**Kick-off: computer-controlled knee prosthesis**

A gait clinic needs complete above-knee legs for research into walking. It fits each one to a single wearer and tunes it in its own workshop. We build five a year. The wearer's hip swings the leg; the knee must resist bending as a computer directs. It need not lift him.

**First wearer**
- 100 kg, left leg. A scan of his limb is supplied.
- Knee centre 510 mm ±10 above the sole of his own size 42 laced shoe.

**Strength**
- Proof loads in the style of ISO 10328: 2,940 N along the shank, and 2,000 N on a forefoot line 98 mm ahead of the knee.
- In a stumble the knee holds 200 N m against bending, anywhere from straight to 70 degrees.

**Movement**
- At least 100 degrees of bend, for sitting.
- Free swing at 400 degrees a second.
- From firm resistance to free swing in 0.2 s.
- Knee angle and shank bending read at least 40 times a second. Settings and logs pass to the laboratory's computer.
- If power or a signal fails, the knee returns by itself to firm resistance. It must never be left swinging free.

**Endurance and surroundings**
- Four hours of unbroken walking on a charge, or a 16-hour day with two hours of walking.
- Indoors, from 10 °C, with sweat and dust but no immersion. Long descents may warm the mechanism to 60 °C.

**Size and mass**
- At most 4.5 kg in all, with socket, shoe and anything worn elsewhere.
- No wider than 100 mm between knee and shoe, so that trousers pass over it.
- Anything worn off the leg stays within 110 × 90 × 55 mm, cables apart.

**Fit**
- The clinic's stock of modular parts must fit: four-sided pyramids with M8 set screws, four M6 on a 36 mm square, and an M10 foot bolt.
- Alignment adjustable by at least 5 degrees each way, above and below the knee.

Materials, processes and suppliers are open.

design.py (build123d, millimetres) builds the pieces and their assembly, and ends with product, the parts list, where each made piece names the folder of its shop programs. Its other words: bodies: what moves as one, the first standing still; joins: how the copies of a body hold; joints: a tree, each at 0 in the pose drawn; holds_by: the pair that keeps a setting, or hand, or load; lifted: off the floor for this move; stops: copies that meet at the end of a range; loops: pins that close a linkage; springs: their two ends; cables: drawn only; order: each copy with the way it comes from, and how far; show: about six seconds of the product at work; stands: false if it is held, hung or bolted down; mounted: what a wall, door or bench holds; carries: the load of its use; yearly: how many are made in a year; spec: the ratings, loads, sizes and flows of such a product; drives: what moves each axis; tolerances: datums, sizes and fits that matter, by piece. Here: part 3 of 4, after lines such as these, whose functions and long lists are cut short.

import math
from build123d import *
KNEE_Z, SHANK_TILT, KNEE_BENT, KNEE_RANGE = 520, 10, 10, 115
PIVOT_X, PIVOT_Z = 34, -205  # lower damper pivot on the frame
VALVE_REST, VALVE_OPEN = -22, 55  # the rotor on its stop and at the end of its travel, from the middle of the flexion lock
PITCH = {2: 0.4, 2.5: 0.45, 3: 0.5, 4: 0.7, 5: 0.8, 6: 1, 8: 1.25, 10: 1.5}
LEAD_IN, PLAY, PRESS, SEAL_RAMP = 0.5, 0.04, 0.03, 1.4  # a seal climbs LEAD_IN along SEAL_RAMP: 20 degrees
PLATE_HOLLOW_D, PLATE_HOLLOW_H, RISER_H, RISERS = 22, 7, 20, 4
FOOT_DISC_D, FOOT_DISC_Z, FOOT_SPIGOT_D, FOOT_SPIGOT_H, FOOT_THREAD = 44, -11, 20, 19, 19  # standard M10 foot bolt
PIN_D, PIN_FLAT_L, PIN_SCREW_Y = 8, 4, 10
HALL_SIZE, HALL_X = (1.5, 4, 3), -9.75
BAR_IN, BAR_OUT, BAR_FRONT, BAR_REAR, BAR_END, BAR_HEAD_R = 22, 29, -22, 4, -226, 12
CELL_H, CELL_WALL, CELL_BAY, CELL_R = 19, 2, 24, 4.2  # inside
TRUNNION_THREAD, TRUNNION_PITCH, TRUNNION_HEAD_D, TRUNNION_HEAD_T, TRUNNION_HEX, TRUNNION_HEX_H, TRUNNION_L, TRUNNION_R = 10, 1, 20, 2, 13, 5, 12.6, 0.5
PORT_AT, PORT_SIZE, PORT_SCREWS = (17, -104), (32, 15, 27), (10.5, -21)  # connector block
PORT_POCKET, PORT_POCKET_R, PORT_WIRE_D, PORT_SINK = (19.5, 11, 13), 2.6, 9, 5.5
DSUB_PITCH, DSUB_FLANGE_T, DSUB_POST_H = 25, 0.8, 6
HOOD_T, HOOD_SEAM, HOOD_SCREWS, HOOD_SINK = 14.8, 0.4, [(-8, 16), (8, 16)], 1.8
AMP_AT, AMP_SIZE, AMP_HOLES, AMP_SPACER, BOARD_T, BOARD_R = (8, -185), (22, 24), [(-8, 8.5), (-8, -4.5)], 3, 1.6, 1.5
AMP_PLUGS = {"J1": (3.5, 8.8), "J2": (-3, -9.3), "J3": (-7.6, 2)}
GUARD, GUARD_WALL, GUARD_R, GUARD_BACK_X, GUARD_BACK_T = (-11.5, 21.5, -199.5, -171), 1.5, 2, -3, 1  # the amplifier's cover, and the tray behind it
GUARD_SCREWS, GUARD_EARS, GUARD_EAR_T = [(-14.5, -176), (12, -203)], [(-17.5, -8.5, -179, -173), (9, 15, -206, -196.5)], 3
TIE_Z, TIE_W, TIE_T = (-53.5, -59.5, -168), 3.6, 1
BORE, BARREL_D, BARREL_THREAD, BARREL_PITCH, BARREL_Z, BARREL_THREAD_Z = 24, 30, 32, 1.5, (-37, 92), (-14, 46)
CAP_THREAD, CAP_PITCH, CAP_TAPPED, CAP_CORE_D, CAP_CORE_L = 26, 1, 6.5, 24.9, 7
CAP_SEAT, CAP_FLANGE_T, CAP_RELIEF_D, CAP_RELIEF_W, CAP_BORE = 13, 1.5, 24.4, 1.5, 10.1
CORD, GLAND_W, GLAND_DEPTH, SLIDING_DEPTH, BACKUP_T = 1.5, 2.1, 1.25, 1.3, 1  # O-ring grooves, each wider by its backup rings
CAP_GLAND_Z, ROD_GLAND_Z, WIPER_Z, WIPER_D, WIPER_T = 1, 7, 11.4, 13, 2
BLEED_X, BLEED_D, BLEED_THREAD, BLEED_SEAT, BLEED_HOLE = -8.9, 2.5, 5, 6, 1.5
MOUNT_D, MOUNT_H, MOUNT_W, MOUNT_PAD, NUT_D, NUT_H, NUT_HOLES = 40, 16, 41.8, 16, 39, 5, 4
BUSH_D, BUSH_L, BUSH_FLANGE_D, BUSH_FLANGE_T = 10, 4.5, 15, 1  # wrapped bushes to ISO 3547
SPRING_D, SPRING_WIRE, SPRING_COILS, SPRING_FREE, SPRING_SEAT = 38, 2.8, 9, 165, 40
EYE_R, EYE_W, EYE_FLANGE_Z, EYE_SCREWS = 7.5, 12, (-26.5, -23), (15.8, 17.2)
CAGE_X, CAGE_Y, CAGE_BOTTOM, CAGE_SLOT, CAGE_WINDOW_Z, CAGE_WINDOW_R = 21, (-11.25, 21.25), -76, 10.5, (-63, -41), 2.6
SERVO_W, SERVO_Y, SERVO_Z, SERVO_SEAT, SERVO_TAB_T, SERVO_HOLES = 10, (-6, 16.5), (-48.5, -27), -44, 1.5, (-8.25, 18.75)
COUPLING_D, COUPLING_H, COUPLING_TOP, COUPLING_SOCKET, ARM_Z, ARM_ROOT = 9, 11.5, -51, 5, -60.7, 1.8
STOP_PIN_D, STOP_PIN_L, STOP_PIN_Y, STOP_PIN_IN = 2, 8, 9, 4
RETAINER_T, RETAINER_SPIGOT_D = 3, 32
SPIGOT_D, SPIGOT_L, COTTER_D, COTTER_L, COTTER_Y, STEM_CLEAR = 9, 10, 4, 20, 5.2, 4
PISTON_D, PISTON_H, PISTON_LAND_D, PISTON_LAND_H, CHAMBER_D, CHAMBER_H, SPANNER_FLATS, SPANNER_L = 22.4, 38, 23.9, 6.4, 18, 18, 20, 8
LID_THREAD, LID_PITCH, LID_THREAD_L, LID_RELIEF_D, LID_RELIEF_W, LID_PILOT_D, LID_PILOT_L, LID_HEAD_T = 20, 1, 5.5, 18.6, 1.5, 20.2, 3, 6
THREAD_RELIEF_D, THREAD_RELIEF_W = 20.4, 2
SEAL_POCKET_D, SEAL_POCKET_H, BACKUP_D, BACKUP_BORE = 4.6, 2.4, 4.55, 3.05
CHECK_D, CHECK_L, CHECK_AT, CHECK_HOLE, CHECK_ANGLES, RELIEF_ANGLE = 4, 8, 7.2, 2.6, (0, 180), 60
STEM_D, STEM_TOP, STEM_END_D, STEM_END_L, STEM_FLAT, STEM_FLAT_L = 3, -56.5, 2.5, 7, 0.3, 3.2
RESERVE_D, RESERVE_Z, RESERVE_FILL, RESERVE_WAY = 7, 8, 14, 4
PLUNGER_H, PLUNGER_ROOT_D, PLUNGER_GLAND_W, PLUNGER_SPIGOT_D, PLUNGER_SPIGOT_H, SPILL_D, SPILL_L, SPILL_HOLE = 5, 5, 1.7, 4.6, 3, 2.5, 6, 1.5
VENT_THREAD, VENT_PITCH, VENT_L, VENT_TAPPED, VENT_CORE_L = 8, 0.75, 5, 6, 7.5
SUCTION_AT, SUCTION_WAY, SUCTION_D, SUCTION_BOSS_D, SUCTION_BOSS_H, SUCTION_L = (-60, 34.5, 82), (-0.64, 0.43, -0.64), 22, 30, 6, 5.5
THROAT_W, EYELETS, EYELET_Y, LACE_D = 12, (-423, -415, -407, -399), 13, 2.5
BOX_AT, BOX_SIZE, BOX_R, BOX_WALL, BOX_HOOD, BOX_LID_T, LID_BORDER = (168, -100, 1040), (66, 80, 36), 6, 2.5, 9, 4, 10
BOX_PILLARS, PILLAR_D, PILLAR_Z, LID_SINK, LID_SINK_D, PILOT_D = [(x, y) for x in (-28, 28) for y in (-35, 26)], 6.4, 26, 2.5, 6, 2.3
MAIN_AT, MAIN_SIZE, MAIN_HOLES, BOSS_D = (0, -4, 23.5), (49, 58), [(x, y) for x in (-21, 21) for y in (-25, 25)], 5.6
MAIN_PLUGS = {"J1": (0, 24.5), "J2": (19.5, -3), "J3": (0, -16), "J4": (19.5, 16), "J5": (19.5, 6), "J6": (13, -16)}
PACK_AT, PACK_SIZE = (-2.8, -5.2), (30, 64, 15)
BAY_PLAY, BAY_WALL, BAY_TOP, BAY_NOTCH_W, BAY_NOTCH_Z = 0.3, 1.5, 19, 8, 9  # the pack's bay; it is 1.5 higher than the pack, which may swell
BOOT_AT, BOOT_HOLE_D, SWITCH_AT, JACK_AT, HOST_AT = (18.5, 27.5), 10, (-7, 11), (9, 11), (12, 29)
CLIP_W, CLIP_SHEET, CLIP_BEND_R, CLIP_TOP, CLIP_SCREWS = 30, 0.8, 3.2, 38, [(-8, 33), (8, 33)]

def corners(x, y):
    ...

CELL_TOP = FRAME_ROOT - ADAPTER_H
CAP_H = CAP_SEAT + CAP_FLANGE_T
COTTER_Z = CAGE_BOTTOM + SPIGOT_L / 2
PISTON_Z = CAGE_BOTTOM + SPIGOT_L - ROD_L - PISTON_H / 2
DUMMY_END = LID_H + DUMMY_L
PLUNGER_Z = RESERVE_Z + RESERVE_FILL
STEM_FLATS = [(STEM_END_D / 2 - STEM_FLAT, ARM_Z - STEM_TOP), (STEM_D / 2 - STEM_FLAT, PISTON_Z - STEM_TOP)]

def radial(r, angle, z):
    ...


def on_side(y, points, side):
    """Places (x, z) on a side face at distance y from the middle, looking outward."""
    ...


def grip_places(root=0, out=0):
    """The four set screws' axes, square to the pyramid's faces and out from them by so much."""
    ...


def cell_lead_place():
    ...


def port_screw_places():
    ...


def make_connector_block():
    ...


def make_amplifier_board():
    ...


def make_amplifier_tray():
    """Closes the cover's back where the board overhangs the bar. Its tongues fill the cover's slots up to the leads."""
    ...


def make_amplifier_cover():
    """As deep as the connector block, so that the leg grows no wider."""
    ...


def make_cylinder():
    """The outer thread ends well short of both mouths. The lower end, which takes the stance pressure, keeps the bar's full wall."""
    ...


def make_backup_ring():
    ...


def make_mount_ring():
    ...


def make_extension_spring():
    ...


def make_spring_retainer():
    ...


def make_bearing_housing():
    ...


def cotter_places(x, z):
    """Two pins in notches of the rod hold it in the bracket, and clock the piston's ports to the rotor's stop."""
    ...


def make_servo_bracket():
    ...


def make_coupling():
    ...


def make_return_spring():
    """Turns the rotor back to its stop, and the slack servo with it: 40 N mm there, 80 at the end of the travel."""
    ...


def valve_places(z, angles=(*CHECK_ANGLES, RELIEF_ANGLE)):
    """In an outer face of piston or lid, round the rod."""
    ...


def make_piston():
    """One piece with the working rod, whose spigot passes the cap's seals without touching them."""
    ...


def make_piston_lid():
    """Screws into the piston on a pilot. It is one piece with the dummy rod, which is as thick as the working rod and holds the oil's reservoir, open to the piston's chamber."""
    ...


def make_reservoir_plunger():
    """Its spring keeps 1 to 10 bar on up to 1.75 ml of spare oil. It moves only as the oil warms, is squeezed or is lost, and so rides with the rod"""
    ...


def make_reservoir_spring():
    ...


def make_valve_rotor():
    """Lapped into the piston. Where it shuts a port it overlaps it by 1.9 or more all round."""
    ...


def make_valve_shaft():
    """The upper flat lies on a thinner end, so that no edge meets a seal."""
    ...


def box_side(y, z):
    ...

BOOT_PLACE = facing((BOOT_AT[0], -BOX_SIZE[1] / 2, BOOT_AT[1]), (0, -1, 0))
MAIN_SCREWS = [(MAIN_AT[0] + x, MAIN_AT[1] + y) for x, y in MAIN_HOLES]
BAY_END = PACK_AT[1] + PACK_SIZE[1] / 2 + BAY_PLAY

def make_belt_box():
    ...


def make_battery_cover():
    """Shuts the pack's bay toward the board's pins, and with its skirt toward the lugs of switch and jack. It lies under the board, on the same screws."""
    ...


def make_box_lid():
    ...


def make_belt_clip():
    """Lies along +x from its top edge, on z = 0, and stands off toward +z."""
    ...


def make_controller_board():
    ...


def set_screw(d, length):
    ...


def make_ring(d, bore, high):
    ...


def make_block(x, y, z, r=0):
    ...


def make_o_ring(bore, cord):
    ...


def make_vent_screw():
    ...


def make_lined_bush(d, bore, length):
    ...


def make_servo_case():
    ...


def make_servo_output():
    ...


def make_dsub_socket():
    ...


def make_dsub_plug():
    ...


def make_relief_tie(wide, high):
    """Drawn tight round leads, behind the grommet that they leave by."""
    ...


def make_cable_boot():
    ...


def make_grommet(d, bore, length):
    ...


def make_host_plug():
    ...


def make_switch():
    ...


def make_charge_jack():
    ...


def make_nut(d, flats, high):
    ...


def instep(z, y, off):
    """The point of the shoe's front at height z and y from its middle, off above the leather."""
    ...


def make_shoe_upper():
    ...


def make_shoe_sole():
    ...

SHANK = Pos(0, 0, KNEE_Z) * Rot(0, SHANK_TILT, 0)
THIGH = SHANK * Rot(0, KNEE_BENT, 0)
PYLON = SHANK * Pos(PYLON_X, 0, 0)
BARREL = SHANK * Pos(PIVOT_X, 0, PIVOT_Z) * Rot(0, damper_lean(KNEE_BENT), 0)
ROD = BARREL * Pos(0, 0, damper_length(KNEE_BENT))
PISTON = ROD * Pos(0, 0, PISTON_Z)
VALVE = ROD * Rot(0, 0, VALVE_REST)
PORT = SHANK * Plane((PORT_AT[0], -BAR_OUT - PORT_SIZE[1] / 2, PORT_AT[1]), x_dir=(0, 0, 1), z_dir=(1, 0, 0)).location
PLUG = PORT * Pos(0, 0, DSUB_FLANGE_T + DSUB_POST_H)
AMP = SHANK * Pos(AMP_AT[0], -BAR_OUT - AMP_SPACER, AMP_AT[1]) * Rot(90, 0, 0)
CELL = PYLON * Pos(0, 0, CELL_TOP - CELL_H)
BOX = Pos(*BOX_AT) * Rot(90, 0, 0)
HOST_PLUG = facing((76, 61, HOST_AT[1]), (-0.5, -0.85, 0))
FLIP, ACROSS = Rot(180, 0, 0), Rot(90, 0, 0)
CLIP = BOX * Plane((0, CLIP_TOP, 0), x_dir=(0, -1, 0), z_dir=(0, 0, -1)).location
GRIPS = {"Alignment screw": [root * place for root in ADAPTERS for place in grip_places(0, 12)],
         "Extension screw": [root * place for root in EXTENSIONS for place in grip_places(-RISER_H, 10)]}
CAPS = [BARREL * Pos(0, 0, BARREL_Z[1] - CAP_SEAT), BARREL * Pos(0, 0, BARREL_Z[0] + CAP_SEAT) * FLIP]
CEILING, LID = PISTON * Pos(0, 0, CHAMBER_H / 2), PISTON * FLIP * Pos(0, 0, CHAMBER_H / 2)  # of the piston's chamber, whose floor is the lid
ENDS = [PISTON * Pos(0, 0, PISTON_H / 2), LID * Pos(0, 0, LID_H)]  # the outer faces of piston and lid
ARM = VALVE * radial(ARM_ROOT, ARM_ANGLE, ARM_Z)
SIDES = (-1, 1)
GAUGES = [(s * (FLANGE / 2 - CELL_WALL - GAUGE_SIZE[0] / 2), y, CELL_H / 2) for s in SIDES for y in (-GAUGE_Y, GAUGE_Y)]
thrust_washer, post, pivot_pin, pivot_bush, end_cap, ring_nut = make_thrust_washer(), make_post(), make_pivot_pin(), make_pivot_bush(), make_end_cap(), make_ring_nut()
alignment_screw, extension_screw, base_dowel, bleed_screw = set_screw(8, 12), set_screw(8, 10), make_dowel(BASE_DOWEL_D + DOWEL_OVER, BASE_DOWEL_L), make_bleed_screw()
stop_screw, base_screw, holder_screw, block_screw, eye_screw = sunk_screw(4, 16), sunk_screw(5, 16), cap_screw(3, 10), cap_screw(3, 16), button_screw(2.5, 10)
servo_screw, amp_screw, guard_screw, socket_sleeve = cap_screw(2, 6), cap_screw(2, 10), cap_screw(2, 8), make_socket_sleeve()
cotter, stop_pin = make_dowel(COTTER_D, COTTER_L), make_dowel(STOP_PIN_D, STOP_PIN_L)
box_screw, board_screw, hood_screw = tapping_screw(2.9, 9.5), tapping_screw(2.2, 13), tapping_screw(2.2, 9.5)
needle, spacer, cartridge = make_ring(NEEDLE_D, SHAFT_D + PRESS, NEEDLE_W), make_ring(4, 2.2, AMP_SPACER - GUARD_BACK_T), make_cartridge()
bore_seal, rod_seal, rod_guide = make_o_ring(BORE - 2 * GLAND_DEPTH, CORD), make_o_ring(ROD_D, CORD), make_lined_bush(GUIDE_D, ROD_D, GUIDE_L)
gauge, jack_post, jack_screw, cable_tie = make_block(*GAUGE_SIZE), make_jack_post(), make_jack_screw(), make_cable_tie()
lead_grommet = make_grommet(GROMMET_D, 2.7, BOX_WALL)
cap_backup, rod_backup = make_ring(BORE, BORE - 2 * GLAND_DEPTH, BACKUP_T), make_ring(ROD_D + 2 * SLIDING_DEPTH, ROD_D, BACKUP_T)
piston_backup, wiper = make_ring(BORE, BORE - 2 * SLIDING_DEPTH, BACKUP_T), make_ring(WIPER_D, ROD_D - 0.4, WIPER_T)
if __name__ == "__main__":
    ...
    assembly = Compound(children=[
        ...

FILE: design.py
        SHANK * make_shoe_upper(),  # Shoe upper-1
        SHANK * make_shoe_sole(),  # Shoe sole-1
        PORT * make_connector_block(),  # Connector block-1
        *[PORT * place * Pos(0, 0, -PORT_SINK) * block_screw for place in port_screw_places()],  # Block screw
        PORT * Pos(0, 0, -PORT_SIZE[2]) * FLIP * make_grommet(PORT_WIRE_D, 7.2, PORT_SIZE[2] - PORT_POCKET[2]),  # Block grommet-1
        PORT * make_dsub_socket(),  # Leg socket-1
        *[PORT * Pos(s * DSUB_PITCH / 2, 0, DSUB_FLANGE_T) * jack_post for s in SIDES],  # Jack post
        PLUG * make_dsub_plug(),  # Leg plug-1
        *[PLUG * place * hood_screw for place in on_side(HOOD_T / 2 - HOOD_SINK, HOOD_SCREWS, 1)],  # Hood screw
        *[PLUG * Pos(s * DSUB_PITCH / 2, 0, 14) * jack_screw for s in SIDES],  # Jack screw
        AMP * make_amplifier_board(),  # Amplifier board-1
        *[AMP * Pos(x, y, GUARD_BACK_T - AMP_SPACER) * spacer for x, y in AMP_HOLES],  # Board spacer
        *[AMP * Pos(x, y, BOARD_T) * amp_screw for x, y in AMP_HOLES],  # Amplifier screw
        SHANK * make_amplifier_tray(),  # Amplifier tray-1
        SHANK * make_amplifier_cover(),  # Amplifier cover-1
        *[SHANK * place * guard_screw for place in on_side(BAR_OUT + GUARD_EAR_T, GUARD_SCREWS, -1)],  # Guard screw
        *[SHANK * Pos(0, 0, z) * cable_tie for z in TIE_Z],  # Cable tie
        BARREL * make_cylinder(),  # Cylinder-1
        *[place * end_cap for place in CAPS],  # End cap
        *[place * Pos(0, 0, CAP_GLAND_Z + GLAND_W / 2) * bore_seal for place in CAPS],  # Cap seal
        *[place * Pos(0, 0, CAP_GLAND_Z + GLAND_W) * cap_backup for place in CAPS],  # Cap backup
        *[place * Pos(0, 0, ROD_GLAND_Z + GLAND_W / 2) * rod_seal for place in CAPS],  # Rod seal
        *[place * Pos(0, 0, ROD_GLAND_Z + GLAND_W) * rod_backup for place in CAPS],  # Rod backup
        *[place * Pos(0, 0, WIPER_Z) * wiper for place in CAPS],  # Rod wiper
        *[place * rod_guide for place in CAPS],  # Rod guide
        *[place * Pos(BLEED_X, 0, CAP_H) * bleed_screw for place in CAPS],  # Bleed screw
        BARREL * make_mount_ring(),  # Mount ring-1
        *[BARREL * on_side(MOUNT_W / 2, [(0, 0)], s)[0] * pivot_bush for s in SIDES],  # Pivot bush
        *[BARREL * Pos(0, 0, z) * ring_nut for z in (SPRING_SEAT - NUT_H, SPRING_SEAT - 2 * NUT_H, MOUNT_H / 2)],  # Ring nut
        BARREL * Pos(0, 0, SPRING_SEAT) * make_extension_spring(),  # Extension spring-1
        PISTON * make_piston(),  # Piston-1
        LID * make_piston_lid(),  # Piston lid-1
        PISTON * bore_seal,  # Piston seal-1
        *[place * Pos(0, 0, GLAND_W / 2) * piston_backup for place in (PISTON, PISTON * FLIP)],  # Piston backup
        *[end * place * cartridge for end in ENDS for place in valve_places(0, CHECK_ANGLES)],  # Check valve
        ENDS[0] * valve_places(0, [RELIEF_ANGLE])[0] * cartridge,  # Extension relief-1
        ENDS[1] * valve_places(0, [RELIEF_ANGLE])[0] * cartridge,  # Flexion relief-1
        CEILING * Pos(0, 0, (SEAL_POCKET_H - BACKUP_T) / 2) * make_o_ring(STEM_D, 1),  # Stem seal-1
        CEILING * Pos(0, 0, SEAL_POCKET_H - BACKUP_T) * make_backup_ring(),  # Backup ring-1
        LID * Pos(0, 0, RESERVE_Z) * make_ring(RESERVE_D, 0, RESERVE_FILL),  # Damper oil-1
        LID * Pos(0, 0, PLUNGER_Z) * make_reservoir_plunger(),  # Reservoir plunger-1
        LID * Pos(0, 0, PLUNGER_Z) * make_ring(SPILL_D - PLAY, SPILL_HOLE, SPILL_L),  # Reservoir relief-1
        LID * Pos(0, 0, PLUNGER_Z + PLUNGER_H / 2) * make_o_ring(PLUNGER_ROOT_D, 1.2),  # Plunger seal-1
        LID * Pos(0, 0, PLUNGER_Z + PLUNGER_H) * make_reservoir_spring(),  # Reservoir spring-1
        LID * Pos(0, 0, DUMMY_END) * make_vent_screw(),  # Vent screw-1
        ROD * Pos(0, 0, CAGE_BOTTOM - RETAINER_T) * make_spring_retainer(),  # Spring retainer-1
        ROD * make_servo_bracket(),  # Servo bracket-1
        *[ROD * place * cotter for place in cotter_places(-COTTER_L / 2, COTTER_Z)],  # Rod cotter
        *[place * stop_pin for place in (ROD * Pos(0, STOP_PIN_Y, CAGE_WINDOW_Z[0] - STOP_PIN_IN), ARM)],  # Stop pin
        ROD * make_return_spring(),  # Return spring-1
        ROD * make_servo_case(),  # Servo case-1
        *[ROD * Pos(0, y, SERVO_SEAT + SERVO_TAB_T) * servo_screw for y in SERVO_HOLES],  # Servo screw
        ROD * make_bearing_housing(),  # Bearing housing-1
        ROD * ACROSS * Pos(0, 0, -EYE_W / 2) * make_lined_bush(BUSH_D, PIN_D, EYE_W),  # Eye bush-1
        *[ROD * Pos(x, y, EYE_FLANGE_Z[1]) * eye_screw for x, y in corners(*EYE_SCREWS)],  # Housing screw
        VALVE * make_servo_output(),  # Servo output-1
        VALVE * Pos(0, 0, COUPLING_TOP) * make_coupling(),  # Coupling-1
        VALVE * radial(STEM_FLATS[0][0] + 3, 0, ARM_Z) * set_screw(2, 3),  # Coupling screw-1
        VALVE * Pos(0, 0, STEM_TOP) * make_valve_shaft(),  # Valve shaft-1
        VALVE * Pos(0, 0, PISTON_Z) * make_valve_rotor(),  # Valve rotor-1
        VALVE * radial(STEM_FLATS[1][0] + 6, 0, PISTON_Z) * set_screw(2, 6),  # Rotor screw-1
        BOX * make_belt_box(),  # Belt box-1
        BOX * make_box_lid(),  # Box lid-1
        *[BOX * Pos(x, y, BOX_SIZE[2] + BOX_LID_T - LID_SINK) * box_screw for x, y in BOX_PILLARS],  # Lid screw
        CLIP * make_belt_clip(),  # Belt clip-1
        *[BOX * Pos(x, y, -CLIP_SHEET) * FLIP * box_screw for x, y in CLIP_SCREWS],  # Clip screw
        BOX * Pos(*PACK_AT, BOX_WALL + PACK_SIZE[2] / 2) * make_block(*PACK_SIZE, 2),  # Battery-1
        BOX * make_battery_cover(),  # Battery cover-1
        BOX * Pos(*MAIN_AT) * make_controller_board(),  # Controller board-1
        *[BOX * Pos(x, y, MAIN_AT[2] + BOARD_T) * board_screw for x, y in MAIN_SCREWS],  # Board screw
        BOX * BOOT_PLACE * make_cable_boot(),  # Cable boot-1
        *[place * lead_grommet for place in (CELL * cell_lead_place(), BOX * box_side(*HOST_AT))],  # Lead grommet
        BOX * Pos(BOOT_AT[0], BOX_WALL + 1.5 - BOX_SIZE[1] / 2, BOOT_AT[1]) * Rot(-90, 0, 0) * make_relief_tie(7.2, 4),  # Relief tie-1
        BOX * box_side(*HOST_AT) * Pos(0, 0, -BOX_WALL) * FLIP * make_relief_tie(1.8, 1.8),  # Host tie-1
        BOX * HOST_PLUG * make_host_plug(),  # Host plug-1
        BOX * box_side(*SWITCH_AT) * make_switch(),  # Power switch-1
        BOX * box_side(*SWITCH_AT) * make_nut(6, 10, 3.2),  # Switch nut-1
        BOX * box_side(*JACK_AT) * make_charge_jack(),  # Charge jack-1
        BOX * box_side(*JACK_AT) * Pos(0, 0, -BOX_WALL - 4) * make_nut(8, 13, 4),  # Jack nut-1
    ])


# ---- The product
def at(frame, x=0, y=0, z=0):
    return [round(v, 3) for v in (frame * Pos(x, y, z)).position]


def way(frame, x=0, y=0, z=1):
    return [round(v, 6) for v in ((frame * Pos(x, y, z)).position - frame.position).normalized()]


def copies(name, count, first=1):
    return [f"{name}-{k}" for k in range(first, first + count)]


def put(names, frame=None, toward=(0, 0, 1), travel=40, **more):
    step = {"put": [names] if isinstance(names, str) else names, **more}
    return {**step, "from": way(frame, *toward), "travel": travel} if frame else step


def group(name, *steps):
    return {"group": name, "steps": list(steps)}


def grips(joint, screw="Alignment screw"):
    return [put(f"{screw}-{k + 1}", GRIPS[screw][k], travel=15) for k in range(4 * joint, 4 * joint + 4)]


def made(material, finish, **more):
    return {"material": material, "finish": finish, **more}


def thread(male, d, pitch, z0, z1):
    return {"male": male, "d": d, "pitch": pitch, "from": [0, 0, z0], "to": [0, 0, z1]}


def run(body, frame, *points):
    return [(body, Vector(at(frame, *p))) for p in points]


def cable(d, finish, *runs):
    stops = [stop for part in runs for stop in part]
    heading = lambda k: sum(((b[1] - a[1]).normalized() for a, b in zip(stops[max(k - 1, 0):k + 1], stops[max(k, 1):k + 2])), Vector()).normalized()
    return {"d": d, "finish": finish, "through": [[body, list(point), [round(v, 4) for v in heading(k)]] for k, (body, point) in enumerate(stops)]}


def main_plug(name, dx=0, dy=0, dz=0):
    return MAIN_AT[0] + MAIN_PLUGS[name][0] + dx, MAIN_AT[1] + MAIN_PLUGS[name][1] + dy, MAIN_AT[2] + BOARD_T + 5 + dz


def amp_plug(name, dx=0, dy=0, dz=0):
    return AMP_PLUGS[name][0] + dx, AMP_PLUGS[name][1] + dy, BOARD_T + 4 + dz


ALLOY, STEEL = "aluminium 7075-T6", "alloy steel 42CrMo4"  # the steel is used as sold, at 30 HRC
BLUE, BLACK, BRIGHT, SKIN = "#1d2f63 anodised aluminium", "#1c1c1e anodised aluminium", "aluminium", "#c9a27c paint"
IN, OUT, FRONT, BACK, BELOW = (0, 1, 0), (0, -1, 0), (-1, 0, 0), (1, 0, 0), (0, 0, -1)
WORLD = Pos()
MADE = {
    "Socket": made("PA12", SKIN),
    "Socket anchor": made("aluminium 6061-T6", BRIGHT),
    "Distal pad": made("silicone", "white rubber"),
    "Socket sleeve": made("stainless steel 303", "stainless steel"),
    "Pyramid plate": made(STEEL, "nickel"),

    "Knee bracket": made(ALLOY, "#33342f anodised aluminium"),
    "Knee cover": made("aluminium 5052-H32", BRIGHT),
    "Knee shaft": made("hardened shaft steel", "chrome"),
    "Damper shaft": made("hardened shaft steel", "chrome"),
    "Thrust washer": made("acetal (POM)", "white plastic"),
    "Magnet keeper": made("aluminium 6061-T6", BRIGHT),
    "Sensor holder": made("PA12", "black plastic"),
    "Outer side bar": made(ALLOY, BLUE),
    "Inner side bar": made(ALLOY, "#1b2138 anodised aluminium"),
    "Stop bar": made(ALLOY, BLACK),
    "Bumper": made("rubber NBR", "black rubber"),
    "Frame base": made(ALLOY, BLACK),
    "Post": made("stainless steel 303", "stainless steel"),
    "Load cell": made(ALLOY, BLACK),
    "Pivot pin": made("stainless steel 420", "stainless steel", threads=[thread(True, TRUNNION_THREAD, TRUNNION_PITCH, -1.5, 0.2 + BAR_IN - BAR_OUT)]),
    "Connector block": made("aluminium 6061-T6", BRIGHT),
    "Amplifier board": made("FR4", "#9a3520 plastic"),
    "Amplifier tray": made("PA12", "black plastic"),
    "Amplifier cover": made("PA12", "black plastic"),
    "Cylinder": made(ALLOY, "#2e2d26 anodised aluminium", threads=[thread(True, BARREL_THREAD, BARREL_PITCH, *BARREL_THREAD_Z),
                                                                   *(thread(False, CAP_THREAD, CAP_PITCH, z, z + inward * CAP_TAPPED) for z, inward in zip(BARREL_Z, (1, -1)))]),
    "End cap": made(ALLOY, "#2e2d26 anodised aluminium", threads=[thread(True, CAP_THREAD, CAP_PITCH, CAP_SEAT - CAP_TAPPED, CAP_SEAT - CAP_RELIEF_W)]),
    "Backup ring": made("phosphor bronze", "bronze"),
    "Mount ring": made(ALLOY, BLACK, threads=[thread(False, BARREL_THREAD, BARREL_PITCH, -MOUNT_H / 2, MOUNT_H / 2)]),
    "Ring nut": made("aluminium 6061-T6", BRIGHT, threads=[thread(False, BARREL_THREAD, BARREL_PITCH, 0, NUT_H)]),
    "Extension spring": made("spring steel", "blackened steel"),
    "Piston": made(STEEL, "chrome", threads=[thread(False, LID_THREAD, LID_PITCH, LID_PILOT_L - PISTON_H / 2, 0.5 - CHAMBER_H / 2 - THREAD_RELIEF_W)]),
    "Piston lid": made(STEEL, "chrome", threads=[thread(True, LID_THREAD, LID_PITCH, 0, LID_THREAD_L), thread(False, VENT_THREAD, VENT_PITCH, DUMMY_END, DUMMY_END - VENT_TAPPED)]),
    "Reservoir plunger": made("phosphor bronze", "bronze"),
    "Reservoir spring": made("spring steel", "steel"),
    "Return spring": made("spring steel", "steel", flexible=True),
    "Spring retainer": made(ALLOY, BRIGHT),
    "Servo bracket": made(ALLOY, "#66604f anodised aluminium"),
    "Bearing housing": made(ALLOY, "#33342f anodised aluminium"),
    "Coupling": made("brass C360", "brass"),
    "Valve shaft": made("stainless steel 303", "stainless steel"),
    "Valve rotor": made("phosphor bronze", "bronze"),
    "Belt box": made("PA12", "#26261f plastic"),
    "Box lid": made("PA12", "#8b8878 plastic"),
    "Belt clip": made("stainless spring steel 301", "stainless steel"),
    "Controller board": made("FR4", "green plastic"),
    "Battery cover": made("PA12", "#26261f plastic"),
}
for name in ("Outer side bar", "Inner side bar"):
    side = 1 if name.startswith("Inner") else -1
    MADE[name]["threads"] = [{"male": False, "d": TRUNNION_THREAD, "pitch": TRUNNION_PITCH, "from": [PIVOT_X, side * BAR_OUT, PIVOT_Z], "to": [PIVOT_X, side * BAR_IN, PIVOT_Z]}]
STANDARD = {
    "Socket screw": "ISO7380 M6x20", "Cell screw": "ISO7380 M6x12", "Plate screw": "ISO7380 M5x12", "Post screw": "ISO7380 M5x30",
    "Keeper screw": "ISO7380 M5x16", "Shaft set screw": "ISO4026 M5x10", "Pin set screw": "ISO4026 M3x4", "Coupling screw": "ISO4026 M2x3",
    "Rotor screw": "ISO4026 M2x6", "Holder screw": "ISO4762 M3x10", "Block screw": "ISO4762 M3x16", "Housing screw": "ISO7380 M2.5x10", "Servo screw": "ISO4762 M2x6",
    "Amplifier screw": "ISO4762 M2x10", "Guard screw": "ISO4762 M2x8", "Foot bolt": "ISO4762 M10x60", "Foot washer": "ISO7089 M10", "Lid screw": "TAPPING 2.9x9.5", "Clip screw": "TAPPING 2.9x9.5",
    "Board screw": "TAPPING 2.2x13", "Hood screw": "TAPPING 2.2x9.5", "Cap seal": "ORING 21.5x1.5", "Rod seal": "ORING 10x1.5", "Piston seal": "ORING 21.5x1.5",
    "Rod cotter": "ISO2338 4x20", "Stop pin": "ISO2338 2x8", "Plunger seal": "ORING 5x1.2",
    "Stem seal": "ORING 3x1", "Switch nut": "ISO4035 M6x0.75", "Charge jack": "JACK 5.5x2.1", "Jack nut": "ISO4035 M8x1",
}
SERVO = "coreless micro servo 7.4 V 1 A, 0.36 N m, steel spur gears and potentiometer with a feedback wire; without pulse or supply it goes slack and turns back at 0.02 N m"
SHOE = "laced leather shoe, left, size 42"
TESTED, TITANIUM = "for 100 kg, tested to ISO 10328", "titanium Ti-6Al-4V"
CARTRIDGE = {"material": "stainless steel 303", "finish": "stainless steel", "grams": 0.5}
HARD_PIN = {"material": "stainless steel 420", "finish": "stainless steel"}
LINED = {"material": "phosphor bronze", "finish": "bronze"}
BACKUP = {"material": "PTFE", "finish": "white plastic", "flexible": True}


def grip_threads(root):
    return [{"male": False, "d": 8, "pitch": PITCH[8], "from": at(outer), "to": at(inner)} for outer, inner in zip(grip_places(root, 11), grip_places(root, 3))]


BOUGHT = {
    "Flange adapter": {"bought": f"prosthetic four-hole pyramid receiver {TESTED}", "material": ALLOY, "finish": BRIGHT, "grams": 38, "threads": grip_threads(0)},
    "Extension adapter": {"bought": f"prosthetic 20 mm extension, pyramid and receiver, {TESTED}", "material": TITANIUM, "finish": "#4a4030 anodised aluminium", "grams": 55,
                          "threads": grip_threads(-RISER_H)},
    "Foot adapter": {"bought": f"prosthetic SACH foot pyramid {TESTED}", "material": TITANIUM, "finish": "#4d5a2c anodised aluminium", "grams": 82,
                     "threads": [thread(False, 10, PITCH[10], FOOT_DISC_Z - FOOT_SPIGOT_H, FOOT_DISC_Z - FOOT_SPIGOT_H + FOOT_THREAD)]},
    "Alignment screw": {"bought": "ISO4026 M8x12", "finish": "stainless steel"},
    "Extension screw": {"bought": "ISO4026 M8x10", "finish": "stainless steel"},
    "Bleed screw": {"bought": "cone-point bleed screw M2.5 with a hexagon socket", "material": "stainless steel 304", "finish": "stainless steel", "grams": 0.2,
                    "threads": [thread(True, BLEED_D, PITCH[BLEED_D], 0, 1 - BLEED_THREAD)]},
    "Vent screw": {"bought": "hollow lock screw M8 x 0.75, 5 long", "material": "stainless steel 304", "finish": "stainless steel", "grams": 1.4,
                   "threads": [thread(True, VENT_THREAD, VENT_PITCH, 0, -VENT_L)]},
    "Cap backup": {"bought": "split PTFE backup ring 21.5 x 24 x 1", **BACKUP, "grams": 0.2},
    "Rod backup": {"bought": "split PTFE backup ring 10 x 12.6 x 1", **BACKUP, "grams": 0.1},
    "Piston backup": {"bought": "split PTFE backup ring 21.4 x 24 x 1", **BACKUP, "grams": 0.2},
    "Rod guide": {"bought": "PTFE-lined plain bush 10 x 12 x 6, ISO 3547", **LINED, "grams": 1.7},
    "Eye bush": {"bought": "self-lubricating PTFE-lined plain bush 8 x 10 x 12, ISO 3547, 140 MPa", **LINED, "grams": 2.8},
    "Pivot bush": {"bought": "self-lubricating PTFE-lined flanged bush 8 x 10 x 5.5, flange 15, ISO 3547, 140 MPa", **LINED, "grams": 2},
    "Base dowel": {"bought": "hardened stainless dowel pin ISO 8734 C1, 8 x 16", **HARD_PIN, "grams": 6.1},
    "Stop dowel": {"bought": "hardened stainless dowel pin ISO 8734 C1, 6 x 12", **HARD_PIN, "grams": 2.6},
    "Holder dowel": {"bought": "hardened stainless dowel pin ISO 8734 C1, 6 x 18", **HARD_PIN, "grams": 3.9},
    "Rod wiper": {"bought": "rod wiper 10 x 13 x 2", "material": "rubber NBR", "finish": "black rubber", "grams": 0.1},
    "Damper oil": {"bought": "mineral damper oil ISO VG 32, 27 ml", "material": "mineral oil", "finish": "#b9792d plastic", "grams": 0.5},
    "Cover screw": {"bought": "ISO7380 M5x12", "finish": "stainless steel"},
    "Stop screw": {"bought": "ISO10642 M4x16", "finish": "blackened steel"},
    "Base screw": {"bought": "ISO10642 M5x16", "finish": "blackened steel"},
    "Suction valve": {"bought": "one-way suction valve for prosthetic sockets, 22 mm", "material": "ABS", "finish": "#a98560 plastic", "grams": 7},
    "Needle bearing": {"bought": "drawn-cup needle bearing HK1214-2RS, 12 x 16 x 14, sealed on both sides and greased for life", "material": "bearing steel 100Cr6", "finish": "steel", "grams": 6.5},
    "Ring magnet": {"bought": "bonded ferrite ring magnet 16 x 10 x 4 with a D bore, magnetised along its flat", "material": "ferrite", "finish": "dark grey plastic", "grams": 2.4},
    "Hall sensor": {"bought": "linear Hall sensor SS495A, 5 V 7 mA", "finish": "black plastic", "grams": 0.2},
    "Strain gauge": {"bought": "foil strain gauge 350 ohm with solder tabs", "finish": "#b9792d plastic", "grams": 0.01},
    # The check valves let oil out of the piston only. Its chamber stays at the reservoir's pressure, and fills whichever side of the cylinder is slack
    "Check valve": {"bought": "press-in check valve cartridge 4 x 8, 280 bar", **CARTRIDGE},
    # Into the piston, past the shut rotor: the damper pushes with 8.6 kN at most and pulls with 3.7, and beyond that the knee yields
    "Flexion relief": {"bought": "press-in relief valve cartridge 4 x 8, opens at 230 bar", **CARTRIDGE},
    "Extension relief": {"bought": "press-in relief valve cartridge 4 x 8, opens at 100 bar", **CARTRIDGE},
    "Reservoir relief": {"bought": "relief valve cartridge 2.5 x 6, opens at 12 bar", **CARTRIDGE, "grams": 0.15},
    "Servo case": {"bought": SERVO, "finish": "#3a3a3c plastic", "grams": 10},
    "Servo output": {"bought": SERVO, "finish": "steel", "grams": 1},
    "Board spacer": {"bought": "nylon spacer 4 x 2.2 x 2", "material": "PA6", "finish": "white plastic", "grams": 0.1},
    "Leg socket": {"bought": "D-sub DE-9 panel socket with solder cups, 5 A", "finish": "zinc steel", "grams": 6},
    "Leg plug": {"bought": "D-sub DE-9 cable plug with hood and cable clamp, 5 A", "finish": "black plastic", "grams": 16},
    "Jack post": {"bought": "D-sub jack post M3", "material": "brass C360", "finish": "nickel", "grams": 1,
                  "threads": [thread(True, 3, PITCH[3], 0, -6), thread(False, 3, PITCH[3], DSUB_POST_H, DSUB_POST_H - 5)]},
    "Jack screw": {"bought": "D-sub thumb screw M3", "material": "brass C360", "finish": "nickel", "grams": 4, "threads": [thread(True, 3, PITCH[3], -12, -18)]},
    "Cable tie": {"bought": "cable tie 3.6 x 100", "material": "PA6", "finish": "#aab6d6 plastic", "flexible": True, "grams": 0.4},
    "Relief tie": {"bought": "cable tie 2.5 x 100", "material": "PA6", "finish": "white plastic", "flexible": True, "grams": 0.1},
    "Host tie": {"bought": "cable tie 2.5 x 70", "material": "PA6", "finish": "white plastic", "grams": 0.1},
    "Cable boot": {"bought": "strain relief grommet for a 10 mm hole", "material": "rubber", "finish": "grey rubber", "grams": 1},
    "Block grommet": {"bought": "sleeve grommet for a 9 mm hole", "material": "rubber", "finish": "grey rubber", "grams": 0.5},
    "Lead grommet": {"bought": "sleeve grommet for a 4.5 mm hole", "material": "rubber", "finish": "black rubber", "grams": 0.1},
    "Host plug": {"bought": "2.5 mm three-pole jack plug, moulded onto its lead", "finish": "#2a2418 plastic", "grams": 2},
    "Power switch": {"bought": "miniature toggle switch 28 V 3 A", "finish": "nickel", "grams": 4, "threads": [thread(True, 6, 0.75, 5, -BOX_WALL)]},
    "Battery": {"bought": "lithium-polymer pack 7.4 V 1200 mAh with protection and balancing circuit and 10k thermistor", "finish": "blue plastic", "grams": 62},
    "Foot": {"bought": "SACH prosthetic foot, left, 27 cm, for 100 kg", "material": "beech", "finish": "#b58e66 plastic", "grams": 520},  # foam on a beech keel
    "Shoe upper": {"bought": SHOE, "material": "leather", "finish": "#35261d rubber", "grams": 140},
    "Shoe sole": {"bought": SHOE, "material": "rubber", "finish": "#1f211c rubber", "grams": 260},
}

ROD_BODY = ["Piston-1", "Piston lid-1", "Piston seal-1", *copies("Piston backup", 2), *copies("Check valve", 4), "Flexion relief-1", "Extension relief-1", "Stem seal-1", "Backup ring-1",
            "Damper oil-1", "Reservoir plunger-1", "Reservoir relief-1", "Plunger seal-1", "Reservoir spring-1", "Vent screw-1", "Spring retainer-1", "Servo bracket-1", *copies("Rod cotter", 2),
            "Stop pin-1", "Return spring-1", "Servo case-1", *copies("Servo screw", 2), "Bearing housing-1", "Eye bush-1", *copies("Housing screw", 4)]
SHANK_BODY = ["Outer side bar-1", "Inner side bar-1", *copies("Needle bearing", 2), "Stop bar-1", "Bumper-1", *copies("Stop screw", 4), "Frame base-1", *copies("Base screw", 6), *copies("Base dowel", 4),
              *copies("Stop dowel", 2), *copies("Holder dowel", 2), "Sensor holder-1", "Hall sensor-1", *copies("Holder screw", 2), *copies("Pivot pin", 2), *copies("Post", 4), *copies("Post screw", 4), "Pyramid plate-2",
              *copies("Flange adapter", 2, 2), *copies("Alignment screw", 8, 5), *copies("Extension screw", 4 * RISERS), "Load cell-1", *copies("Strain gauge", 4), *copies("Cell screw", 8),
              *copies("Extension adapter", RISERS), "Foot adapter-1", "Foot-1", "Foot washer-1", "Foot bolt-1", "Shoe upper-1", "Shoe sole-1", "Connector block-1",
              *copies("Block screw", 2), "Block grommet-1", "Lead grommet-1", "Leg socket-1", *copies("Jack post", 2), "Leg plug-1", *copies("Jack screw", 2), "Amplifier board-1", *copies("Board spacer", 2),
              *copies("Amplifier screw", 2), "Amplifier tray-1", "Amplifier cover-1", *copies("Guard screw", 2), *copies("Hood screw", 2), *copies("Cable tie", len(TIE_Z))]

# Every screw in metal, every set screw and both end caps take removable thread lock.
ORDER = [
    group("rotor", put("Valve rotor-1"), put("Valve shaft-1", VALVE, travel=25), put("Rotor screw-1", VALVE, BACK, 10)),
    group("lid", put("Piston lid-1"), put([*copies("Check valve", 2, 3), "Flexion relief-1"], ROD, BELOW, 85)),
    group("plunger", put("Reservoir plunger-1"), put("Reservoir relief-1", ROD, travel=8), put("Plunger seal-1", ROD, travel=5)),
    # The lid is drawn tight at 15 N m, by a spanner on each pair of flats.
    group("piston", put("Piston-1"), put("Piston backup-2", in_place="opened"), put("Piston seal-1", ROD, travel=110), put("Piston backup-1", in_place="opened"),
          put([*copies("Check valve", 2), "Extension relief-1"], ROD, travel=100), put("Backup ring-1", ROD, BELOW, 35), put("Stem seal-1", ROD, BELOW, 35),
          put("@rotor", ROD, BELOW, 135), put("@lid", ROD, BELOW, 15)),
    *[group(f"cap {k}", put(f"End cap-{k}"), put(f"Rod guide-{k}", CAPS[k - 1], BELOW, 8), put([f"Rod backup-{k}", f"Cap backup-{k}"], in_place="opened"), put(f"Rod seal-{k}", CAPS[k - 1], travel=9),
            put(f"Cap seal-{k}", CAPS[k - 1], BELOW, 8), put(f"Rod wiper-{k}", CAPS[k - 1], travel=5)) for k in (1, 2)],
    group("eye", put("Bearing housing-1"), put("Eye bush-1", ROD, IN, 15)),
    group("coupling", put("Coupling-1"), put("Stop pin-2", ARM, travel=5), put("Return spring-1", ROD, travel=14)),
    # The servo goes on at any tooth near the end of its travel. At each start the controller leaves it slack, and reads its potentiometer on the stop as the valve's zero.
    group("drive", put("Servo bracket-1"), put("Stop pin-1", ROD, travel=45), put("@coupling", ROD, FRONT, 25), put(["Servo case-1", "Servo output-1"], ROD, travel=35),
          put(copies("Servo screw", 2), ROD, travel=25), put("@eye", ROD, travel=10), put(copies("Housing screw", 4), ROD, travel=35)),
    group("mount", put("Mount ring-1"), put("Pivot bush-1", BARREL, OUT, 8), put("Pivot bush-2", BARREL, IN, 8)),
    # The caps are drawn onto their flanges at 10 N m, by a pin spanner. The damper is filled under vacuum, with the valve open, through the dummy rod.
    # With plunger, spring and vent screw in, oil is bled until the plunger stands at a third of its travel.
    group("damper", put("Cylinder-1"), *[put(name, BARREL, travel=105) for name in ("@mount", *copies("Ring nut", 3)[::-1])], put("@piston", ROD, travel=195),
          put("@cap 1", ROD, travel=105), put("@cap 2", ROD, BELOW, 25),
          put("Damper oil-1", ROD, BELOW, 85), put("@plunger", ROD, BELOW, 70), put("Reservoir spring-1", ROD, BELOW, 65), put("Vent screw-1", ROD, BELOW, 8),
          put("Bleed screw-2", ROD, BELOW, 20), put("Bleed screw-1", ROD, travel=12), put("Extension spring-1", ROD, travel=135), put("Spring retainer-1", ROD, travel=25),
          put("@drive", ROD, travel=25), put(copies("Rod cotter", 2), ROD, BACK, 25), put("Coupling screw-1", VALVE, BACK, 14)),
    group("outer bar", put("Outer side bar-1"), put("Needle bearing-1", SHANK, OUT, 16)),
    group("inner bar", put("Inner side bar-1"), put("Needle bearing-2", SHANK, IN, 16)),
    group("plug", put("Leg plug-1"), put(copies("Hood screw", 2), PORT, IN, 12)),
    group("stop", put("Stop bar-1"), put("Bumper-1", SHANK, travel=10), put(copies("Stop dowel", 2), SHANK, OUT, 10), put(copies("Holder dowel", 2), SHANK, IN, 10)),
    group("sensor", put("Sensor holder-1"), put("Hall sensor-1", SHANK, OUT, 8)),
    group("keeper", put("Magnet keeper-1"), put("Ring magnet-1", THIGH, IN, 8)),
    group("connector", put("Connector block-1"), put("Block grommet-1", PORT, BELOW, 16), put("Leg socket-1", PORT, travel=10), put(copies("Jack post", 2), PORT, travel=10)),
    group("cell", put("Load cell-1"), put("Lead grommet-1", CELL, IN, 5),
          put(copies("Strain gauge", 2), CELL, BACK, 5), put(copies("Strain gauge", 2, 3), CELL, FRONT, 5), put("Flange adapter-2", SHANK, travel=10),
          put(copies("Cell screw", 4), SHANK, travel=30), put("Flange adapter-3", SHANK, BELOW, 10), put(copies("Cell screw", 4, 5), SHANK, BELOW, 30)),
    group("foot", put("Foot-1"), put("Foot adapter-1", SHANK, travel=25), put("Foot washer-1", SHANK, BELOW, 25), put("Foot bolt-1", SHANK, BELOW, 80),
          put("Shoe sole-1", SHANK, BELOW, 10), put("Shoe upper-1", in_place="tied")),  # the whole shoe is pulled over the foot and laced
    group("socket", put("Socket-1"), put("Suction valve-1", THIGH, SUCTION_WAY, 12), put("Socket anchor-1", THIGH, travel=310), put(copies("Socket sleeve", 4), THIGH, BELOW, 10),
          put("Flange adapter-1", THIGH, BELOW, 10), put(copies("Socket screw", 4), THIGH, BELOW, 40), put("Distal pad-1", THIGH, travel=310)),
    group("box", put("Belt box-1"), put("Belt clip-1", BOX, BELOW, 10), put(copies("Clip screw", 2), BOX, BELOW, 15), put("Cable boot-1", BOX, OUT, 8), put("Lead grommet-2", BOX, BACK, 5),
          put("Power switch-1", BOX, FRONT, 18), put("Switch nut-1", BOX, BACK, 16), put("Charge jack-1", BOX, BACK, 16), put("Jack nut-1", BOX, FRONT, 12), put("Battery-1", BOX, travel=40),
          put("Battery cover-1", BOX, travel=40), put("Controller board-1", BOX, travel=20), put(copies("Board screw", 4), BOX, travel=25), put(["Relief tie-1", "Host tie-1"], in_place="tied"),
          put("Box lid-1", BOX, travel=15), put(copies("Lid screw", 4), BOX, travel=15)),
    put("Knee bracket-1"), put("Knee shaft-1", THIGH, OUT, 55), put("Shaft set screw-1", THIGH, travel=18),
    put("Thrust washer-1", THIGH, OUT, 20), put("Thrust washer-2", THIGH, IN, 20), put("@outer bar", SHANK, OUT, 20),
    put("@stop", SHANK, IN, 55), put(copies("Stop screw", 2), SHANK, OUT, 20), put("Frame base-1", SHANK, IN, 10), put(copies("Base screw", 3), SHANK, OUT, 20),
    put("@inner bar", SHANK, IN, 20), put([*copies("Stop screw", 2, 3), *copies("Base screw", 3, 4)], SHANK, IN, 20),
    # The base's dowels are pressed flush through bar and base, so that the joint has no play; its screws are drawn tight after them.
    put(copies("Base dowel", 2), SHANK, OUT, 20), put(copies("Base dowel", 2, 3), SHANK, IN, 20),
    put("Pyramid plate-1", THIGH, travel=15), put(copies("Plate screw", 4), THIGH, travel=20), put("@socket", THIGH, travel=20), *grips(0),
    put(copies("Post", 4), SHANK, BELOW, 20), put("Pyramid plate-2", SHANK, BELOW, 10), put(copies("Post screw", 4), SHANK, BELOW, 35), put("@cell", SHANK, BELOW, 20), *grips(1),
    put("@damper", ROD, BACK, 40), put("Damper shaft-1", THIGH, OUT, 40), put("Pin set screw-1", THIGH, BACK, 8), put("Pivot pin-1", SHANK, OUT, 16), put("Pivot pin-2", SHANK, IN, 16),
    put("Knee cover-1", THIGH, FRONT, 60), put("Cover screw-1", THIGH, OUT, 15), put("@keeper", THIGH, IN, 5), put("Keeper screw-1", THIGH, IN, 20),
    put("@sensor", SHANK, IN, 15), put(copies("Holder screw", 2), SHANK, IN, 22),
    put("@connector", SHANK, OUT, 10), put(copies("Block screw", 2), SHANK, OUT, 25),
    put("Amplifier tray-1", SHANK, OUT, 5), put(copies("Board spacer", 2), SHANK, OUT, 5), put("Amplifier board-1", SHANK, OUT, 8), put(copies("Amplifier screw", 2), SHANK, OUT, 14),
    put(copies("Cable tie", len(TIE_Z)), in_place="tied"),
    # The amplifier's cover goes on over the plugged leads, and silicone fills the openings round them.
    put("Amplifier cover-1", SHANK, OUT, 20), put(copies("Guard screw", 2), SHANK, OUT, 14),
    put("Extension adapter-1", SHANK, BELOW, 20), *grips(2),
    *[step for k in range(RISERS - 1) for step in (put(f"Extension adapter-{k + 2}", SHANK, BELOW, 20), *grips(k, "Extension screw"))],
    put("@foot", SHANK, BELOW, 20), *grips(RISERS - 1, "Extension screw"),
    put("@box", BOX, travel=20), put("Host plug-1", BOX, travel=20), put("@plug", PORT, travel=10), put(copies("Jack screw", 2), PORT, travel=40),
]

# Rails: 7.4 V from the pack (1.2 A at most, fused at 1.5 A, through the switch) feeds the servo, through a transistor that the processor turns on;
# 5 V from the controller's regulator (80 mA) feeds processor, beeper, Hall sensor, gauge bridge and amplifier. The jack takes 10 to 19 V for the board's
# charger (0.5 A, 8.4 V), which reads the pack's thermistor.
# The thick grey cable takes 5 V and ground down, and angle and load up to the processor's converter; the thin one takes 7.4 V, ground and the servo's pulse
# down, and the wiper of its potentiometer up. Both end in the leg plug.
# Angle and load are good from 0.5 to 4.5 V, and a broken core takes them out of that span. Then, or if the valve does not follow its pulse, or on a low
# battery, the processor beeps and cuts the servo's supply; a reset cuts it too. There is no stop button: the switch does the same. Whenever supply or pulse
# fails, the return spring sets the valve to stiff flexion and damped extension.
BOOT_Y, TIE_X, TIE_Y = -BOX_SIZE[1] / 2, BAR_REAR - 8, -BAR_OUT - 2
CELL_MID = CELL_TOP - CELL_H / 2
GREY, WHITE, YELLOW, RED, LACE = "#8a8a7c rubber", "#d8d2bc rubber", "#d2b860 rubber", "#b8623a rubber", "#2a1e14 rubber"
CABLES = [
    cable(4, GREY, run("thigh", BOX, main_plug("J3", dy=-2, dz=1), (9, -26, 30.5), *((BOOT_AT[0] - 1.6, BOOT_Y + y, BOOT_AT[1]) for y in (8, 3, -15))),
          run("thigh", WORLD, (207, -126, 950), (215, -118, 854), (217, -100, 722), (226, -78, 574), (230, -62, 499), (206, -49, 433)),
          run("shank", PORT, (1.6, 0, 75), (1.6, 0, 60), (1.6, 0, 47))),
    cable(3, GREY, run("thigh", BOX, main_plug("J6", dy=-2, dz=1), (18, -26, 30.5), *((BOOT_AT[0] + 2.1, BOOT_Y + y, BOOT_AT[1]) for y in (7, 3, -15))),
          run("thigh", WORLD, (236, -124, 942), (284, -122, 916), (298, -120, 888), (274, -112, 812), (227, -94, 735), (202, -86, 697), (202, -80, 660), (226, -72, 598),
              (238, -60, 499), (211, -47, 428)),
          run("shank", PORT, (-2.1, 0, 75), (-2.1, 0, 60), (-2.1, 0, 47))),
    # The screen's pigtail, from the plug's tail to its shell
    cable(1.6, YELLOW, run("shank", PORT, (0, 2.9, 55), (-1, 3.2, 63), (-9, 4, 66), (-19, 4, 45), (-28, 4, 22), (-26, 4, 10), (-18, 4, 8))),
    # Host lead, for loading parameters and reading logs
    cable(1.8, "#4a4020 rubber", run("thigh", BOX, main_plug("J4", dx=2, dz=2), (26, *HOST_AT), (30, *HOST_AT), (37, *HOST_AT)), run("thigh", BOX * Pos(0, 0, HOST_AT[1]), (60, 19), (77, 29), (90, 46), (89, 62)),
          run("thigh", BOX * HOST_PLUG, (0, 0, -5), (0, 0, 2))),
    # The free tail of the cord that gathers the host lead
    cable(1.5, "#4a4020 rubber", run("thigh", BOX * Pos(0, 0, HOST_AT[1]), (44, 14), (49, 22), (52, 32), (50, 50), (44, 62))),
    # Four-core servo lead, with a loop for the stroke
    cable(2.2, "#3a3228 rubber", run("rod", ROD, (0, SERVO_Y[0], -31), (0, -13, -31)),
          run("shank", SHANK, (18, -31, -31), (TIE_X, TIE_Y, TIE_Z[0] + 8), (TIE_X, TIE_Y, TIE_Z[1] - 4), (-14, -33, -80), (-21, -35, -95)),
          run("shank", PORT, (2.2, 0, -29), (2.2, 0, -18), (2.2, 0, -7))),
    # 5 V, ground, angle and load, from the leg socket to the amplifier
    *[cable(1, finish, run("shank", PORT, (x, y, -7), (x, y, -18), (x, y, -28), (x - 9, y + 1, -35 - k), (-32, 1.5, -31 + 7 * k)),
            run("shank", SHANK, (2 + 4.5 * k, -39, -158)), run("shank", AMP, amp_plug("J1", dx=1.25 * k - 1.9, dy=6, dz=2), amp_plug("J1", dx=1.25 * k - 1.9)))
      for k, (x, y, finish) in enumerate([(-0.3, -2.2, YELLOW), (-0.3, 2.2, WHITE), (-2.2, -0.9, YELLOW), (-2.2, 0.9, WHITE)])],
    # Hall sensor: 5 V, and a screened core for its signal
    cable(2, RED, run("shank", SHANK, (HALL_X, 34, -1.5), (-13, 34.2, -7), (-22, 34.8, -10), (-32, 34.5, -20), (-30, 25, -40), (-25, 17, -65), (-25, 0, -105), (-25, -15, -135),
                      (-22, -31.5, -152), (TIE_X - 3, TIE_Y, TIE_Z[2] + 3), (TIE_X - 3, TIE_Y, TIE_Z[2] - 3)), run("shank", AMP, amp_plug("J3", dx=-6, dy=1, dz=1), amp_plug("J3", dy=-1))),
    cable(2.4, WHITE, run("shank", SHANK, (HALL_X, 36.5, -1.5), (-13, 37, -8), (-21, 37.5, -11), (-29, 37, -21), (-31, 22, -38), (-27, 9, -57), (-26, -10, -90), (-24, -31, -124),
                          (-12, -32, -150), (TIE_X, TIE_Y - 1.5, TIE_Z[2] + 3), (TIE_X, TIE_Y - 1.5, TIE_Z[2] - 3)), run("shank", AMP, amp_plug("J3", dx=-3, dy=4, dz=2), amp_plug("J3", dy=1.2))),
    # Four-core lead of the gauge bridge, and the bridge's own wires
    cable(2.6, WHITE, run("shank", AMP, amp_plug("J2"), amp_plug("J2", dy=-9, dz=2)),
          run("shank", PYLON, (7, -34, -222), (1, -26, -233), (0, 0, -234), (0, 24, -236), (0, 33, -252), (0, 35, CELL_MID + 8), (0, 27, CELL_MID), (0, 20, CELL_MID), (0, 12, CELL_MID))),
    *[cable(0.5, RED, run("shank", CELL, (0, 12, CELL_H / 2), (10, y + 3, z), (x, y, z))) for x, y, _ in GAUGES[2:] for z in (6.5, 12.5)],
    *[cable(0.5, RED, run("shank", CELL, (GAUGES[a][0], GAUGES[a][1], z), (0, (GAUGES[a][1] + GAUGES[b][1]) / 2, z), (GAUGES[b][0], GAUGES[b][1], z)))
      for a, b, z in ((0, 2, 12.5), (1, 3, 12.5), (0, 3, 6.5), (1, 2, 6))],
    # In the belt box: the pack's two leads and its thermistor's, and both leads each of switch and charge jack
    *[cable(1.2, finish, run("thigh", BOX, (s, BAY_END - BAY_PLAY, 12), (s, 29.5, 14), (s, 30.5, 22), (s, 27.5, 31.5), main_plug("J1", dx=s, dy=1, dz=3), main_plug("J1", dx=s)))
      for s, finish in ((-2, RED), (0, YELLOW), (2, "black rubber"))],
    *[cable(1.2, RED, run("thigh", BOX, (18, SWITCH_AT[0] + 2 * s, 11.5), (20, SWITCH_AT[0] + 2 * s, 16.5), (26, SWITCH_AT[0] + s, 17.5), (27.5, SWITCH_AT[0] + s, 31),
                          main_plug("J2", dx=2, dy=s, dz=4), main_plug("J2", dy=s))) for s in SIDES],
    *[cable(1.2, finish, run("thigh", BOX, (20, JACK_AT[0] + s, 12), (18.5, JACK_AT[0] - 3 + s, 16.5), (26, 1 + s, 17.5), (27.5, 2 + s, 31),
                             main_plug("J5", dx=2, dy=1.25 * s, dz=4), main_plug("J5", dy=1.25 * s))) for s, finish in ((-1, RED), (1, "black rubber"))],
    # The shoe's lace: crossed between the eyelets, and its bow
    *[cable(LACE_D, LACE, run("shank", SHANK, instep(low, s * EYELET_Y, 3), instep((low + high) / 2, 0, 4 + s), instep(high, -s * EYELET_Y, 3)))
      for low, high in zip(EYELETS, EYELETS[1:]) for s in SIDES],
    cable(LACE_D, LACE, run("shank", SHANK, instep(EYELETS[-1], EYELET_Y, 3), (-82, 6, -396), (-97, 10, -394), (-111, 13, -400), (-99, 10, -406), (-83, 0, -399), (-74, -3, -388),
                            (-64, -2, -375), (-54, -8, -376), (-60, -14, -386), instep(EYELETS[-1], -EYELET_Y, 3))),
]

# The rotor, in degrees from the middle of the flexion lock. A flexion groove gives 0.02 mm2 a degree: at 60 N m, 6.5 degrees a second of the knee.
#   Flexion:   yields at 65 degrees a second on the stop, shut from -12 to 12, metered by the other groove to 37, and by the ports to 53.
#   Extension: never shut. Its grooves give 1 mm2 on the stop, 0.25 at -8 and 2.4 at 29; the ports then open, fully at 45.
# At 48 the knee swings freely both ways, so the servo stands still at heel rise; it then turns back to brake the shank before the stop.
STRIDE = [(VALVE_REST, 18, 0.4), (-8, 0, 0.5), (48, 65, 0.6), (48, 25, 0.4), (5, 0, 0.4), (VALVE_REST, 105, 1.5), (VALVE_REST, KNEE_BENT, 1.2)]  # rotor's angle, knee's angle, seconds

product = {
    "name": "Computer-controlled knee prosthesis",
    "yearly": 5,
    "pieces": {**{name: {"folder": name.lower().replace(" ", "_"), **piece} for name, piece in MADE.items()}, **{name: {"bought": size} for name, size in STANDARD.items()}, **BOUGHT},
    "bodies": {
        "thigh": ["Socket-1"],  # the belt box rides on the pelvis, not on the thigh
        "shank": SHANK_BODY,
        "cylinder": ["Cylinder-1", *copies("End cap", 2), *copies("Cap seal", 2), *copies("Rod seal", 2), *copies("Rod guide", 2), "Mount ring-1", *copies("Pivot bush", 2),
                     *copies("Cap backup", 2), *copies("Rod backup", 2), *copies("Rod wiper", 2), *copies("Bleed screw", 2), *copies("Ring nut", 3), "Extension spring-1"],
        "rod": ROD_BODY,
        "rotor": ["Servo output-1", "Coupling-1", "Coupling screw-1", "Stop pin-2", "Valve shaft-1", "Valve rotor-1", "Rotor screw-1"],
    },
